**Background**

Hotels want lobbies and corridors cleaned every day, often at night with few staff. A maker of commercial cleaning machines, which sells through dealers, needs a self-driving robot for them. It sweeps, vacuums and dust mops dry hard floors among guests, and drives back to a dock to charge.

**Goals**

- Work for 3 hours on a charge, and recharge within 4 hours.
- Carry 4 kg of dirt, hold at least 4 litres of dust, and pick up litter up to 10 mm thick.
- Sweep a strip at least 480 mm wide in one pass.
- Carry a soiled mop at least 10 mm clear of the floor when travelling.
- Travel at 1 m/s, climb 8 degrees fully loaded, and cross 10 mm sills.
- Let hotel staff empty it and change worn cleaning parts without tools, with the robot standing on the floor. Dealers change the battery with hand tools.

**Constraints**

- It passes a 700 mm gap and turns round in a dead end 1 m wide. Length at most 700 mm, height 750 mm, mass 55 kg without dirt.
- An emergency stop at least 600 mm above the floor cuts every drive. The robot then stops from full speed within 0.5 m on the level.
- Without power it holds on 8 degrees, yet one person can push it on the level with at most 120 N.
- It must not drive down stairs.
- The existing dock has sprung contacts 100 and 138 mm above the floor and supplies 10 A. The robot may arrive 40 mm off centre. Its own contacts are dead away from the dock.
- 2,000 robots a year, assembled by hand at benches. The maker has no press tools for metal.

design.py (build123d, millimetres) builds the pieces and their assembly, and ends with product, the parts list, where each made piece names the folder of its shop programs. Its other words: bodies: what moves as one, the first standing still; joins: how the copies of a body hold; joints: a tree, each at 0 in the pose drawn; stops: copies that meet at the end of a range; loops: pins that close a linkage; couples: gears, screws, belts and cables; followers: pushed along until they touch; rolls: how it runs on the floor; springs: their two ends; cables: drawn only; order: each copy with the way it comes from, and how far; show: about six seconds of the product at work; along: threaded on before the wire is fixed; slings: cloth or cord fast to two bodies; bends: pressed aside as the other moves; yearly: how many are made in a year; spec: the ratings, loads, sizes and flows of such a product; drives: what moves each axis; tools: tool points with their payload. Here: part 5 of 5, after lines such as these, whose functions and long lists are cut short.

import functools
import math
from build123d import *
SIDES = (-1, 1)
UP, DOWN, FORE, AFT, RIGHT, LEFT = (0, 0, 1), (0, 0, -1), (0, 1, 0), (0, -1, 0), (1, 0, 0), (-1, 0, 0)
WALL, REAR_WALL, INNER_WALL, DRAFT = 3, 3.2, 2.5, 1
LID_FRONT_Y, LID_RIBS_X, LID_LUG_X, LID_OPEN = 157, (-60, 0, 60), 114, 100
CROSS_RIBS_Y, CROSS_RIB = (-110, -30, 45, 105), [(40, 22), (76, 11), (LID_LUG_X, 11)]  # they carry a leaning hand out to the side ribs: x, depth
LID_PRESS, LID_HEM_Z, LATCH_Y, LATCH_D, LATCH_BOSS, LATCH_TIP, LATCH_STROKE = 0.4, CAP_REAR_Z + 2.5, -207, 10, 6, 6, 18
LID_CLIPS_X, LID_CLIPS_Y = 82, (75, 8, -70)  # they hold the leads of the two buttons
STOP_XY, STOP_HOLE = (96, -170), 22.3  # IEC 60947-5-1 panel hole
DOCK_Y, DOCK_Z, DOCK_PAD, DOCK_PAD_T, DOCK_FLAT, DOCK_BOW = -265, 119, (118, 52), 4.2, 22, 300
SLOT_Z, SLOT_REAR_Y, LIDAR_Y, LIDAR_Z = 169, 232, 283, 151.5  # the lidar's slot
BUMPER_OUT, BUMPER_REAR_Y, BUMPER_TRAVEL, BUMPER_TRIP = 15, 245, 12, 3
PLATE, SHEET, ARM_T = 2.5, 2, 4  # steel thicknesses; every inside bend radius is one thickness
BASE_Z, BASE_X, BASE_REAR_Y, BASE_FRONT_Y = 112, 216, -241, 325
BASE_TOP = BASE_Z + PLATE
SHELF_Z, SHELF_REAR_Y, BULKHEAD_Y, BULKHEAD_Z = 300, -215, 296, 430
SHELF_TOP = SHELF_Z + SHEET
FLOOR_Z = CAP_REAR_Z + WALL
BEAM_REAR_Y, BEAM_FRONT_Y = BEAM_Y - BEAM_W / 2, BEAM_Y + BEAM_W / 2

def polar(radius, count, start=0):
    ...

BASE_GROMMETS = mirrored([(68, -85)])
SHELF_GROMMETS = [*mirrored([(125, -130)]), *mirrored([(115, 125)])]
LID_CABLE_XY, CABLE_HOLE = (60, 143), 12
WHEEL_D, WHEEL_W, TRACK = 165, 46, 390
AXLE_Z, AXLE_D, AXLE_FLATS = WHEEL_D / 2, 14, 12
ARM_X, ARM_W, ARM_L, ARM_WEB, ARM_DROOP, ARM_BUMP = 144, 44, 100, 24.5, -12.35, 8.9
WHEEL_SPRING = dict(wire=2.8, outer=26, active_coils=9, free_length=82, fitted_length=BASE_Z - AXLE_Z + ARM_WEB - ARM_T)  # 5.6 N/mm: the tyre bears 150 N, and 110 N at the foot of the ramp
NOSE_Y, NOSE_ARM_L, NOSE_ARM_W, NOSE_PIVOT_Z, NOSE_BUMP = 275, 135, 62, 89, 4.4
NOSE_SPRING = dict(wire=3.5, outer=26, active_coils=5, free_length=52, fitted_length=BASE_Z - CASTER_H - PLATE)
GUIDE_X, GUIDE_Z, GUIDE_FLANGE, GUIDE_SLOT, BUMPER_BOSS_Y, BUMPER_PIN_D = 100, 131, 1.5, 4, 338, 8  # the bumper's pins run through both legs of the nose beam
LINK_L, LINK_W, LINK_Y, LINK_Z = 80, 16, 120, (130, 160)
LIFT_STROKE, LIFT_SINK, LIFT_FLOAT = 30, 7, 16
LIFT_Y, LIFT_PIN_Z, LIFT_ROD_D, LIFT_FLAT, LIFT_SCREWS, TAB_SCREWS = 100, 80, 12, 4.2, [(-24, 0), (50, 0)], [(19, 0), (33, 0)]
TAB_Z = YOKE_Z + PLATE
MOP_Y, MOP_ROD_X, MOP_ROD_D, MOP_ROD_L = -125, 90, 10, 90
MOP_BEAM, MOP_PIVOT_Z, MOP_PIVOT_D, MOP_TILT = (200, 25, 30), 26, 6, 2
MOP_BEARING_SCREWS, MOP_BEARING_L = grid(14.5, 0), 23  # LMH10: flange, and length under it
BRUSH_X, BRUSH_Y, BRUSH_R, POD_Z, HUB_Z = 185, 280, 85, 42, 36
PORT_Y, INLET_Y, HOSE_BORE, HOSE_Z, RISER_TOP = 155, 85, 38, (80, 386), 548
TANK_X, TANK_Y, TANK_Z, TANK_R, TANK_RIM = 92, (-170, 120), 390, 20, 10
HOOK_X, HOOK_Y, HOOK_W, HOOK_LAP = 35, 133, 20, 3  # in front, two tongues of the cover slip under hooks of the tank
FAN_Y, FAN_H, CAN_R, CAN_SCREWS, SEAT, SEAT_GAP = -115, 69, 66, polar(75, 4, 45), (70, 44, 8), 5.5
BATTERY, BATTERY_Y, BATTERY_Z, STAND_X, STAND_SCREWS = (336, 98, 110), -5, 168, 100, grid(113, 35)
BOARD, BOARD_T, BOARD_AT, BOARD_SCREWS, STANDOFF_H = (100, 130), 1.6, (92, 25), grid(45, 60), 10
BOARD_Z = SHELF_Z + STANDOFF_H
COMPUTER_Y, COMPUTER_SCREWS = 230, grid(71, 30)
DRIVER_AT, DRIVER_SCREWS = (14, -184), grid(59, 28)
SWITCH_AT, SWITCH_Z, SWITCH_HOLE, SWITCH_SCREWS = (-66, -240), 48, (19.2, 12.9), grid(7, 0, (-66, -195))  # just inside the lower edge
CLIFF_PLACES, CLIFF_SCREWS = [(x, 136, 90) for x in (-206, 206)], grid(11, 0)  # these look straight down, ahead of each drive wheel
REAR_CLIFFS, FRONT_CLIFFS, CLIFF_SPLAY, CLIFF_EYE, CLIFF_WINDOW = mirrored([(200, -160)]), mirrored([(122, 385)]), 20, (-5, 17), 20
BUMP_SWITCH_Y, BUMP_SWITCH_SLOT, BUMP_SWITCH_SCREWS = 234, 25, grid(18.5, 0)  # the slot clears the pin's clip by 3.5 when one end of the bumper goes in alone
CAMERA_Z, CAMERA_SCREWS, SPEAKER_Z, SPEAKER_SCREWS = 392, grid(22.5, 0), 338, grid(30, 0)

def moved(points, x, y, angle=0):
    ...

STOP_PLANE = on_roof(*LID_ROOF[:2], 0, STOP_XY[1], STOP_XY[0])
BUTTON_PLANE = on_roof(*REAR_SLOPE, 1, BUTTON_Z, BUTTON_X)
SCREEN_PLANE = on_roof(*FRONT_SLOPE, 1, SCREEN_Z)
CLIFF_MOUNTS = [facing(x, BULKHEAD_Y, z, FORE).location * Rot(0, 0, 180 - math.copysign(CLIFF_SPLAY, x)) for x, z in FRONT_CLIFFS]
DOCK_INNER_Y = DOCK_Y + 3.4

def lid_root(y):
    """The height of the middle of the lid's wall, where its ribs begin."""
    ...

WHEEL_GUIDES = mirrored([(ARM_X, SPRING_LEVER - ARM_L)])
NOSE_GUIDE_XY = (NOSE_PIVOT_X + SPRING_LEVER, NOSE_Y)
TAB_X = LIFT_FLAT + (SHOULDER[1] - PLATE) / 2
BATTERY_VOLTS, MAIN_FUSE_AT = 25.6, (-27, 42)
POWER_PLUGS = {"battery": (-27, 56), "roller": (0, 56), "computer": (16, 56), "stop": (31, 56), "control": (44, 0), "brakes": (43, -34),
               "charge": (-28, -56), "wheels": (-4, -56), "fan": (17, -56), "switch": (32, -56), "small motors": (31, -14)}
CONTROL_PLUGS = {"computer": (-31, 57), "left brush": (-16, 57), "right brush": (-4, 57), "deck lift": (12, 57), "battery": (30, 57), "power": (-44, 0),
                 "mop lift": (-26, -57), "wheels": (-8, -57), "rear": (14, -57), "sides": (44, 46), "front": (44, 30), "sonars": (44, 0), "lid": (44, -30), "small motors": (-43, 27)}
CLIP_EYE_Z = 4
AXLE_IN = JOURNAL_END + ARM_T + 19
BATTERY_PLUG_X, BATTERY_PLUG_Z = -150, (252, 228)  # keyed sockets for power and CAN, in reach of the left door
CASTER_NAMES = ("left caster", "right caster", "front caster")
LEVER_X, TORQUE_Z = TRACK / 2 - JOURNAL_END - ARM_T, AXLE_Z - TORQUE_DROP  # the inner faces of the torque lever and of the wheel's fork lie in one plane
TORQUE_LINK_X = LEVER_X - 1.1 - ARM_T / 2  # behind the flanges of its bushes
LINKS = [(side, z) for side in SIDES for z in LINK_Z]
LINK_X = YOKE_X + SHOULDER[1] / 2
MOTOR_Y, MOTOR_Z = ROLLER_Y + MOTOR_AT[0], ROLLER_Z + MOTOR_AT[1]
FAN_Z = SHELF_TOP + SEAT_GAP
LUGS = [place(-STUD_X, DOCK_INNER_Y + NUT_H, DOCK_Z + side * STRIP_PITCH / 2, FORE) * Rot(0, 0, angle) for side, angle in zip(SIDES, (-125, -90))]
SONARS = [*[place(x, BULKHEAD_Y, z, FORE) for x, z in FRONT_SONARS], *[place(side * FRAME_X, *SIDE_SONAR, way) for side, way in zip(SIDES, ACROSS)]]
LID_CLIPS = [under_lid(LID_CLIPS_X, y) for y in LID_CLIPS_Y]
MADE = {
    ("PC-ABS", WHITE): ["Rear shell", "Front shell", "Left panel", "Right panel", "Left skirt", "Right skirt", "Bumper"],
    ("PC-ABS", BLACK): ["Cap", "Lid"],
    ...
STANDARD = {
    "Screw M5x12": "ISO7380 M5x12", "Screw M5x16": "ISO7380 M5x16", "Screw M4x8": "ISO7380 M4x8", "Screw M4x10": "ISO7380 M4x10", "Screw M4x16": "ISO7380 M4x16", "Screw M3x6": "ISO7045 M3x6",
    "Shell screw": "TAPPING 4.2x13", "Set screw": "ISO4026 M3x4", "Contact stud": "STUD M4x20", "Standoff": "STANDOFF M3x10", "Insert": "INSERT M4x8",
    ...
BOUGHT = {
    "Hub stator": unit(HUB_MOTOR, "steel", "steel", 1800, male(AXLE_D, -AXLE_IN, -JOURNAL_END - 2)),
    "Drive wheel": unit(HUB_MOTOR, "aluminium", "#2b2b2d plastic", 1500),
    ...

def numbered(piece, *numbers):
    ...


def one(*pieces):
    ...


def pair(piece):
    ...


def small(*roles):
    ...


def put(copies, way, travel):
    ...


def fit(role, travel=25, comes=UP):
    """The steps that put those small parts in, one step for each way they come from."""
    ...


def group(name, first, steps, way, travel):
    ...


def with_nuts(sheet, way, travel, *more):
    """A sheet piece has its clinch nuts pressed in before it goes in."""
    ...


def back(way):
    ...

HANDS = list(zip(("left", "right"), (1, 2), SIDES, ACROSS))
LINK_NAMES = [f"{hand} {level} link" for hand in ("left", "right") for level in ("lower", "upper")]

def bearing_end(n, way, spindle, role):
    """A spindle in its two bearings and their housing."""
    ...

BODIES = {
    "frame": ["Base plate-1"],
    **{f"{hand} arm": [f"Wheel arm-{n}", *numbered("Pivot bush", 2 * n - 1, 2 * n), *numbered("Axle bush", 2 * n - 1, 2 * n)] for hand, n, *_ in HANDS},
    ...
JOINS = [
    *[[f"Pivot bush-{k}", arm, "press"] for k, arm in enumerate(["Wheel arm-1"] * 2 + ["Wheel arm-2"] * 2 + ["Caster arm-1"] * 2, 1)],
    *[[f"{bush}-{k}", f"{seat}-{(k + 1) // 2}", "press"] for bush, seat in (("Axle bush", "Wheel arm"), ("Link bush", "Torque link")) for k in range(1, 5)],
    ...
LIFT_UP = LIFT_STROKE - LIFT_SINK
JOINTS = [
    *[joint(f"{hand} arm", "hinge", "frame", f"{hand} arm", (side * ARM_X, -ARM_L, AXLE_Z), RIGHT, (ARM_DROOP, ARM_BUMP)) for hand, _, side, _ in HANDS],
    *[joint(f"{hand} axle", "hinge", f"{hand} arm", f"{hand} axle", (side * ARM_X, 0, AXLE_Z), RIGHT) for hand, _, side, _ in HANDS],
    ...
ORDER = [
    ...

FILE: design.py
    *[{"put": [nut], "path": [[0, way * 11, 0], [-side * 25, way * 15, 0], [0, 0, lift]]}
      for role, way, lift in (("stay feet", -1, 60), ("stay heads", -1, -60), ("tail heads", 1, -60), ("shelf stay heads", -1, 60)) for nut, side in zip(small(f"{role} nuts"), SIDES)],
    *[step for _, n, _, way in HANDS for step in (put(f"Sonar-{n + 2}", way, 30), put(f"Sonar nut-{n + 2}", back(way), 30))], *with_nuts("Top plate-1", UP, 40), *fit("top plate", 40),
    # Apron, mop carrier and rear shell
    put("Apron-1", DOWN, 120), *fit("apron", 80),
    *with_nuts("Mop carrier-1", DOWN, 40, put(one("Mop stop", "Mop detent"), UP, 30)), put("Mop pivot bolt-1", AFT, 45), *fit("mop pivot nut", 12),
    *group("rear shell", "Rear shell-1", [
        *group("contacts", "Contact carrier-1", [
            put("Dock window-1", AFT, 10), put("Dock sensor-1", FORE, 20),
            *[step for n in (1, 2) for step in group(f"strip {n}", f"Charging strip-{n}", [put(numbered("Contact stud", n, n + 2), AFT, 25)], AFT, 30)]], AFT, 30),
        *fit("studs"), put(pair("Ring lug"), FORE, 25), *fit("lugs"),
        *[step for n in range(1, 5) for step in with_nuts(f"Shell bracket-{n}", FORE, 30)], *fit("shell brackets")], AFT, 230),
    *fit("shell top", 110), *fit("shell foot", 80), *fit("wings"), *group("switch", "Switch bracket-1", [put("Main switch-1", DOWN, 30)], DOWN, 80), *fit("switch bracket", 80),
    # Cap, tank, lid and front
    *group("cap", "Cap-1", [put(pair("Rail"), UP, 230), *fit("rails", 15), put("Screen-1", SCREEN_PLANE.z_dir, 30), *fit("screen")], UP, 220), *fit("cap", 110),
    put(one("Lid latch", "Latch plunger"), UP, 160),
    put("Tank-1", UP, 300), *fit("tank", 110), put("Cover gasket-1", UP, 110), put(one("Filter", "Dust bag"), UP, 280),
    {"put": ["Tank cover-1"], "path": [[0, -HOOK_LAP - 0.5, 0], [0, 0, 110]]}, *fit("tank cover", 120),
    *group("lid", "Lid-1", [put(one("Stop switch", "Stop button"), STOP_PLANE.z_dir, 50), put("Stop nut-1", -STOP_PLANE.z_dir, 50),
                            put("Start button-1", BUTTON_PLANE.z_dir, 30), put("Button nut-1", -BUTTON_PLANE.z_dir, 30), put(numbered("Cable clip", 1, 2, 3), DOWN, 15)], UP, 120),
    put("Hinge rod-1", RIGHT, 360), *fit("hinge rod", 20, LEFT),
    put("Front shell-1", FORE, 200), *fit("front shell", 45), put("Bumper-1", FORE, 110), *fit("bumper", 30),
    # The battery goes in from the left, and is changed that way with its two plugs pulled
    put("Battery-1", LEFT, 420),
    *[step for _, n, side, _ in HANDS for step in (
        {"group": f"door {n}", "steps": [{"put": [f"Battery door-{n}"]}, *fit(f"Battery door-{n}", 5), put(f"Door pad-{n}", (-side, 0, 0), 10)]},
        {"put": [f"@door {n}"], "path": [[side * 4, 0, 0], [0, 18, 0], [side * 60, 0, 0]]})], *fit("doors", 60),
    put("Left skirt-1", LEFT, 80), put("Right skirt-1", RIGHT, 80), put("Left panel-1", LEFT, 80), put("Right panel-1", RIGHT, 80), *fit("covers", 80),
    # What the staff change by hand, with the covers on and the robot on the floor: blade, roller and tray through the right skirt's arch, brushes and mop
    put("Guide blade-1", RIGHT, 430),
    *group("roller", "Roller tube-1", [put("Roller bristles-1", RIGHT, 350), put("Roller plug-1", LEFT, 40), put("Idler plug-1", RIGHT, 40)], RIGHT, 420),
    *group("idler end", "Bearing housing-2", [*bearing_end(2, RIGHT, "Idler spindle-1", "idler spindle"), *with_nuts("End cover-1", RIGHT, 20), *fit("idler housing"),
                                             put(["Gauge stud-2", "Gauge wheel-2"], RIGHT, 20)], RIGHT, 110), *fit("end cover", 80),
    *group("tray", "Tray-1", [put("Magnet-1", UP, 20)], RIGHT, 430),
    *[step for hand, n, *_ in HANDS for step in group(f"{hand} brush", f"Brush hub-{n}", [put(f"Hub magnet-{n}", DOWN, 10), put(numbered("Tuft", 3 * n - 2, 3 * n - 1, 3 * n), DOWN, 25)], DOWN, 40)],
    *group("mop", "Mop plate-1", [put("Mop cloth-1", DOWN, 10)], RIGHT, 460),
]

BOARD_TOP = BOARD_Z + BOARD_T
REAR_LEFT, REAR_RIGHT, FRONT_LEFT, FRONT_RIGHT = SHELF_GROMMETS
POWER = {name: (u - BOARD_AT[0], v + BOARD_AT[1]) for name, (u, v) in POWER_PLUGS.items()}
CONTROL = {name: (u + BOARD_AT[0], v + BOARD_AT[1]) for name, (u, v) in CONTROL_PLUGS.items()}
BATTERY_PLUG_Y = BATTERY_Y + BATTERY[1] / 2 + 8
RISER_Y = SLOT_REAR_Y - 5  # leads from the nose rise behind the lidar deck


def lead(d, colour, *corners):
    """A cable round corners (x, y, z) of the frame or (x, y, z, body), with bends of a little over three diameters."""
    points, bodies = [Vector(*c[:3]) for c in corners], [c[3] if len(c) > 3 else "frame" for c in corners]
    ways = [(b - a).normalized() for a, b in zip(points, points[1:])]
    through = [(bodies[0], points[0], ways[0])]
    for body, point, into, out in zip(bodies[1:], points[1:], ways, ways[1:]):
        leg = max(3.1 * d * math.tan(math.radians(into.get_angle(out)) / 2), d)
        through += [(body, point - into * leg, into), (body, point + out * leg, out)]
    through.append((bodies[-1], points[-1], ways[-1]))
    return {"d": d, "finish": f"{colour} rubber", "through": [[body, [round(v, 1) for v in point], [round(v, 3) for v in way]] for body, point, way in through]}


def rise(plug, z, aside=0):
    return (plug[0] + aside, plug[1], BOARD_TOP), (plug[0] + aside, plug[1], z)


def dive(grommet, angle, top, bottom, radius=9):
    """Down through a grommet of the shelf, at its own place in the bundle."""
    (x, y), = moved(polar(radius, 1, angle), *grommet)
    return (x, y, top), (x, y, bottom)


def into_case(centre, floor, reach, side, y, out=25):
    """Into one of the plugs at the ends of the computer or the wheel driver."""
    x = centre[0] + side * reach
    return (x + side * out, centre[1] + y, floor + 14.5), (x, centre[1] + y, floor + 14.5)


def computer(side, y, out=25):
    return into_case((0, COMPUTER_Y), SHELF_TOP, 70, side, y, out)


def driver(side, y, out=25):
    return into_case(DRIVER_AT, BASE_TOP, 58, side, y, out)


def above(corners, z):
    return (*corners[0][:2], z), *corners


def on_axis(spot, *distances, way=UP, body="frame"):
    return [(*(spot * Pos(Vector(way) * distance)).position, body) for distance in distances]


def wheel_lead(hand, side):
    (x, y), shaft = BASE_GROMMETS[side > 0], TRACK / 2 - AXLE_IN
    return lead(7, "black", (side * shaft, 0, AXLE_Z, f"{hand} axle"), (x, 0, AXLE_Z, f"{hand} axle"), (x, y, 68), (x, y, 180), *above(driver(side, 16), 180))


def lid_lead(d, colour, start, aside, *end):
    """Up behind the hinge rod, then under the lid's cross ribs and through its clips; its slack slides in the cap's hole."""
    x, y = LID_CABLE_XY[0], LID_CABLE_XY[1] + aside
    eyes = [(*(clip * Pos(aside, 0, CLIP_EYE_Z)).position, "lid") for clip in LID_CLIPS]
    dips = [(LID_CLIPS_X + aside, rib_y, lid_root(rib_y) - CROSS_RIB[-1][1] - d, "lid") for rib_y in CROSS_RIBS_Y]
    return lead(d, colour, *start, (x, y, start[-1][2]), (x, y, FLOOR_Z + 22), *sorted(eyes + dips, key=lambda point: -point[1]), *end)


# Rails
#   25.6 V, 30 A fuse   battery (23 to 29.2 V, 30 Ah) to the power board; about 10 A at work, 25 A with every drive at its rating
#   25.6 V motors, 30 A through relays K1 and K2 in series. K1 closes first and charges the drivers through 10 ohms; the rail is read back, so a welded contact is found
#   25.6 V small motors, 5 A fuse after the relays: 4 A with all four stalled, to the control board by a cable of its own, 2 x 0.75 mm2 on 10 A contacts
#   25.6 V logic, 5 A   through the main switch: both converters and, through the stop button, the relays' coils and the brakes. The signal cable's share has a 1 A fuse
#   25.6 V charge, 10 A strips through a fuse and an ideal diode: a flat or switched-off robot charges, and the strips are dead off the dock
#   12 V, 4 A           converter on the power board: computer and, through it, screen, lidar, camera and speaker, 2.8 A in all
#   5 V, 1 A            converter on the control board: its sensors, and 3.3 V for its chips
# Loads
#   wheel motors, their Hall sensors and encoders   wheel driver (2 x 15 A, 20 A from its supply), one 7 mm cable each through the hollow axle; supply 2 x 4 mm2, CAN to the control board
#   wheel brakes (0.35 A each to release)           fed by the power board, switched by the control board, and looped through the driver's terminals into the motors' cables. Without current they stop the robot
#                                                   from 1.2 m/s in 0.35 m and hold it on 8 degrees; they slip at a push of 100 N, so a flat robot can be pushed to its dock
#   fan (6 A) and roller motor (2.5 A)              built-in drivers; speed, tacho and supply from the power board, through fuses of 10 and 7.5 A
#   side brushes and lifts (1 A each at stall)      four DRV8870 bridges on the control board, with the lifts' limit switches on its inputs. It reads each bridge's current:
#                                                   a brush that takes over 0.6 A for half a second is stopped, and a lift that meets more than its load backs off
#   cliff, bumper, sonar and dock sensors, start    inputs of the control board, one 3 mm cable each; in reverse, and near what the lidar sees, the speed is held to 0.2 m/s
#   stop button                                     one contact in the coil of K1 and the brakes, the other in the coil of K2: it cuts every drive and brakes, and the computer stays on
# The battery's two leads unplug at the battery. The bundles are tied to the shelf at its grommets; ties and plug bodies are left out
CABLES = [
    lead(8, "red", *rise(POWER["battery"], 362), *dive(FRONT_LEFT, 120, 362, BATTERY_PLUG_Z[0], 8), *[(BATTERY_PLUG_X, y, BATTERY_PLUG_Z[0]) for y in (85, BATTERY_PLUG_Y)]),
    *[lead(4.5, colour, *rise(POWER["charge"], 350, aside), *dive(REAR_LEFT, angle, 350, 250), (x, DOCK_INNER_Y + 16, 205), *on_axis(lug * Pos(0, 0, 2.6), 45, 17, way=RIGHT))
      for colour, aside, angle, x, lug in zip(("black", "red"), (-3.6, 3.6), (170, 215), (-60, -30), LUGS)],
    lead(7, "red", *rise(POWER["wheels"], 360), *dive(REAR_LEFT, 40, 360, 235, 8), *above(driver(-1, 0, 32), 195)),
    lead(4, "blue", *rise(POWER["brakes"], 352), *dive(REAR_LEFT, 0, 352, 225, 2), *above(driver(-1, -16), 190)),
    lead(5, "red", *rise(POWER["fan"], 345), *dive(REAR_LEFT, 320, 345, 270), (0, FAN_Y, 270), (0, FAN_Y, FAN_Z)),
    lead(5, "red", *rise(POWER["roller"], 345), *dive(FRONT_LEFT, 310, 345, 250), (-140, 180, 215), (-106, MOTOR_Y, 185, "deck"), (-106, MOTOR_Y, MOTOR_Z + 27, "deck")),

    lead(3, "black", *rise(POWER["switch"], 335), *dive(REAR_LEFT, 105, 335, 215), (-57, -250, 170), (-57, -250, 102), (*SWITCH_AT, 84), (*SWITCH_AT, SWITCH_Z + 17)),
    lead(4, "red", *rise(POWER["computer"], 342), (-88, 170, 342), *computer(-1, -16)),
    lead(6, "grey", *rise(POWER["control"], 345), *rise(CONTROL["power"], 345)[::-1]),
    lead(5, "red", *rise(POWER["small motors"], 356), *rise(CONTROL["small motors"], 356)[::-1]),
    lid_lead(4, "yellow", (*rise(POWER["stop"], 356), (POWER["stop"][0], 135, 356)), 2.1, (STOP_XY[0], -138, 628, "lid"), (STOP_XY[0], STOP_XY[1] + 9, 628, "lid")),
    lid_lead(3, "grey", (*rise(CONTROL["lid"], 384), (115, 140, 384)), -2.5, (72, -150, 640, "lid"), *on_axis(BUTTON_PLANE.location, -40, -18, body="lid")),
    *[wheel_lead(hand, side) for hand, _, side, _ in HANDS],
    lead(4, "grey", *rise(CONTROL["wheels"], 345), *dive(REAR_RIGHT, 150, 345, 230), *above(driver(1, -16), 190)),
    lead(3, "grey", *rise(CONTROL["battery"], 338), *dive(FRONT_RIGHT, 300, 338, BATTERY_PLUG_Z[1]),
         *[(x, y, BATTERY_PLUG_Z[1]) for x, y in ((100, 70), (BATTERY_PLUG_X, 70), (BATTERY_PLUG_X, BATTERY_PLUG_Y))]),
    lead(4, "black", *rise(CONTROL["deck lift"], 344), *dive(FRONT_RIGHT, 250, 344, 262), (27, LIFT_Y, 238), (27, LIFT_Y, BASE_TOP + 90)),
    lead(4, "black", *rise(CONTROL["mop lift"], 338), *dive(REAR_RIGHT, 200, 338, 262), (27, MOP_Y, 238), (27, MOP_Y, BASE_TOP + 90)),
    *[lead(4, "black", *rise(CONTROL[f"{hand} brush"], z), *dive(FRONT_RIGHT, angle, z, z - 90), (side * BRUSH_X, RISER_Y, z - 110), (side * BRUSH_X, RISER_Y, 148),
           (side * BRUSH_X, BRUSH_Y, 148), (side * BRUSH_X, BRUSH_Y, POD_Z + INNER_WALL + 78)) for (hand, _, side, _), z, angle in zip(HANDS, (356, 350), (200, 0))],
    *[lead(3, "grey", *rise(CONTROL["sides"], z, aside), *dive(FRONT_RIGHT, angle, z, 215), *way, (x, y + 12, 205), (x, y, 160), (x, y, BASE_Z))
      for (x, y, _), z, aside, angle, way in zip(CLIFF_PLACES, (362, 366), (-1.5, 1.5), (160, 120), ([(0, 195, 210), (-140, 150, 205)], []))],
    *[lead(3, "grey", *rise(CONTROL["front"], z, aside), (x / 2, 170, z), *on_axis(mount, -30, 0)) for mount, (x, _), z, aside in zip(CLIFF_MOUNTS, FRONT_CLIFFS, (388, 392), (-1.5, 1.5))],
    *[lead(3, "grey", *rise(CONTROL["front"], z, aside), *dive(FRONT_RIGHT, angle, z, z - 135), (side * 50, RISER_Y, z - 160), (side * 50, RISER_Y, 160),
           *[(side * x, BUMP_SWITCH_Y, BASE_TOP + 8) for x in (50, GUIDE_X - BUMP_SWITCH_SLOT / 2 - 2.5)]) for side, z, aside, angle in zip(SIDES, (370, 374), (-1.5, 1.5), (80, 40))],
    *[lead(3, "grey", *rise(CONTROL["rear"], z, aside), *dive(REAR_RIGHT, angle, z, z - 80), *way, (x, y, 215), (x, y, BASE_Z))
      for (x, y), z, aside, angle, way in zip(REAR_CLIFFS, (352, 356), (-3, 3), (290, 0), ([(90, -165, 262), (-150, -165, 250)], []))],
    lead(3, "grey", *rise(CONTROL["rear"], 360), *dive(REAR_RIGHT, 245, 360, 245), (0, DOCK_Y + 26, 200), (0, DOCK_Y + 26, DOCK_Z), (0, DOCK_Y + 10, DOCK_Z)),
    *[lead(3, "grey", *rise(CONTROL["sonars"], z, aside), *way, *on_axis(spot, -45, -22))
      for spot, z, aside, way in zip(SONARS, (378, 381, 372, 368), (-1.5, 1.5, -1.5, 1.5), ([(60, 130, 378), (-70, 140, 378)], [(120, 160, 381)], [(-135, 0, 372)], [(135, 0, 420)]))],
    lead(4, "black", *rise(CONTROL["computer"], 342), (85, 170, 342), *computer(1, -16)),
    lead(4, "black", (0, LIDAR_Y, LIDAR_Z), (0, LIDAR_Y, 131), (-66, LIDAR_Y, 131), (-66, LIDAR_Y, 158), (-66, RISER_Y, 158), (-66, RISER_Y, 215),
         *dive(FRONT_LEFT, 30, 332, 262)[::-1], (-108, 190, 332), *computer(-1, 0, 36)),
    lead(4, "black", (0, BULKHEAD_Y, CAMERA_Z), (0, 262, CAMERA_Z), *above(computer(1, 16, 16), CAMERA_Z - 10)),
    lead(3, "black", (0, BULKHEAD_Y, SPEAKER_Z + 14), (0, 262, SPEAKER_Z + 14), *above(computer(-1, 16, 14), SPEAKER_Z + 14)),
    lead(6, "black", *on_axis(SCREEN_PLANE.location, 0, -35), *above(computer(1, 0, 36), 410)),
]

product = {
    "name": "Hotel floor-cleaning robot",
    "yearly": 2000,
    "pieces": {
        **{name: {"folder": name.lower().replace(" ", "_"), "material": material, "finish": finish} for (material, finish), names in MADE.items() for name in names},
        **{name: {"bought": standard} for name, standard in STANDARD.items()},
        **BOUGHT,
    },
    "bodies": BODIES,
    "joins": JOINS,
    "joints": JOINTS,
    "stops": [
        *[{"joint": f"{hand} arm", "at": at, "between": [f"Wheel arm-{n}", f"{piece}-{n}"]} for hand, n, *_ in HANDS for at, piece in ((ARM_DROOP, "Droop washer"), (ARM_BUMP, "Wheel buffer"))],
        *[{"joint": "front arm", "at": at, "between": ["Caster arm-1", copy]} for at, copy in ((0, "Droop washer-3"), (NOSE_BUMP, "Caster buffer-1"))],
        *[{"joint": "mop float", "at": at, "between": ["Lift tab-2", *small("mop pin")]} for at in (0, LIFT_FLOAT)],
        *[{"joint": "mop tilt", "at": side * MOP_TILT, "between": one("Mop carrier", "Mop beam")} for side in SIDES],
        *[{"joint": "lid", "at": at, "between": one("Lid", "Cap")} for at in (-LID_PRESS, LID_OPEN)],
        *[{"joint": "bumper", "at": at, "between": between} for at, between in ((0, [small("bumper pins")[0], "Bumper guide-3"]), (BUMPER_TRAVEL, one("Bumper pin", "Bumper guide")))],
    ],
    "loops": [
        *[{"between": [name, "deck"], "at": [side * LINK_X, LINK_Y, z], "axis": RIGHT} for name, (side, z) in zip(LINK_NAMES[1:], LINKS[1:])],
        *[{"between": [f"{hand} torque link", f"{hand} axle"], "at": [side * TORQUE_LINK_X, 0, TORQUE_Z], "axis": RIGHT} for hand, _, side, _ in HANDS],
        {"between": ["deck", "deck rod"], "type": "slot", "along": FORE, "at": [TAB_X + PLATE / 2, LIFT_Y, LIFT_PIN_Z], "axis": RIGHT},
    ],
    "followers": [{"joint": "lid latch", "between": one("Latch plunger", "Lid"), "toward": 1}],  # the catch that holds it in until the next push is inside the unit
    "bends": [["Bumper pad-1", "Bumper-1"]],
    "couples": [{"follows": "roller motor", "drive": "roller", "between": one("Motor pulley", "Roller pulley"), "belt": "Belt-1"}],
    "springs": [
        *[{"copy": f"Wheel spring-{n}", "from": ["frame", [x, y, BASE_Z]], "to": [f"{hand} arm", [x, y, BASE_Z - WHEEL_SPRING["fitted_length"]]]} for (hand, n, *_), (x, y) in zip(HANDS, WHEEL_GUIDES)],
        {"copy": "Caster spring-1", "from": ["frame", [*NOSE_GUIDE_XY, BASE_Z]], "to": ["front arm", [*NOSE_GUIDE_XY, BASE_Z - NOSE_SPRING["fitted_length"]]]},
        *[{"copy": f"Bumper spring-{n}", "from": ["frame", [side * GUIDE_X, BEAM_FRONT_Y + GUIDE_FLANGE, GUIDE_Z]], "to": ["bumper", [side * GUIDE_X, BUMPER_BOSS_Y, GUIDE_Z]]} for _, n, side, _ in HANDS],
        *[{"copy": f"Mop spring-{n}", "from": ["frame", [side * MOP_ROD_X, MOP_Y, BASE_TOP - MOP_BEARING_L]], "to": ["mop beam", [side * MOP_ROD_X, MOP_Y, TAB_Z]]} for _, n, side, _ in HANDS],
    ],
    "slings": [["Hose-1", "frame", "deck"]],
    "rolls": {"along": FORE, "wheels": [*[[f"{hand} wheel", f"Drive wheel-{n}"] for hand, n, *_ in HANDS], *[[f"{name} wheels", f"Caster wheels-{n}"] for n, name in enumerate(CASTER_NAMES, 1)]]},
    "drives": [
        *[{"joint": f"{hand} wheel", "by": [f"Hub stator-{n}", f"Drive wheel-{n}"], "rated": 5, "peak": 12, "speed": 840, "brake": True} for hand, n, *_ in HANDS],
        *[{"joint": f"{hand} brush", "by": [f"Brush motor-{n}", f"Brush shaft-{n}"], "rated": 0.4, "peak": 1, "speed": 780} for hand, n, *_ in HANDS],
        {"joint": "roller", "by": one("Roller motor", "Roller motor shaft"), "rated": 0.5, "peak": 1.2, "speed": 6000},
        {"joint": "deck lift", "by": one("Deck actuator", "Deck actuator rod"), "rated": 150, "peak": 200, "speed": 10},
        {"joint": "mop lift", "by": one("Mop actuator", "Mop actuator rod"), "rated": 80, "peak": 110, "speed": 10},
        {"joint": "fan", "by": one("Fan", "Impeller"), "rated": 0.06, "peak": 0.08, "speed": 108000},
    ],
    "tools": [{"on": "Tank-1", "at": [0, 20, 480], "payload_kg": 4}],
    "cables": CABLES,
    "order": ORDER,
    "show": [
        {"move": {"deck lift": LIFT_UP, "mop lift": LIFT_UP}, "seconds": 0.8},
        {"move": {"roll": 150, "deck lift": 0, "mop lift": 0, "fan": 1080}, "seconds": 1},
        {"move": {"roll": 700, "roller": 1440, "left brush": 900, "right brush": 900, "fan": 3600}, "seconds": 2.5, "steady": True},
        {"move": {"deck lift": LIFT_UP, "mop lift": LIFT_UP, "lid": LID_OPEN}, "seconds": 1.2},
        {"move": {"roll": 0, "lid": 0}, "seconds": 1.5},
    ],
    "spec": {"grams": 46000, "volts": BATTERY_VOLTS, "watts": 240, "run_hours": 3, "flows": [
        {"of": "air", "bar": 0.05, "in": [0, PORT_Y, HOSE_Z[0] + 5], "out": [0, INLET_Y, TANK_Z + 20], "bore": 30},  # from the hood into the bag
        {"of": "air", "bar": 0.05, "in": [0, FAN_Y, TANK_Z - 3], "out": [*moved(polar(45, 1, 22.5), 0, FAN_Y)[0], SHELF_Z + 1], "bore": 5},  # from the filter through the fan
    ]},
}
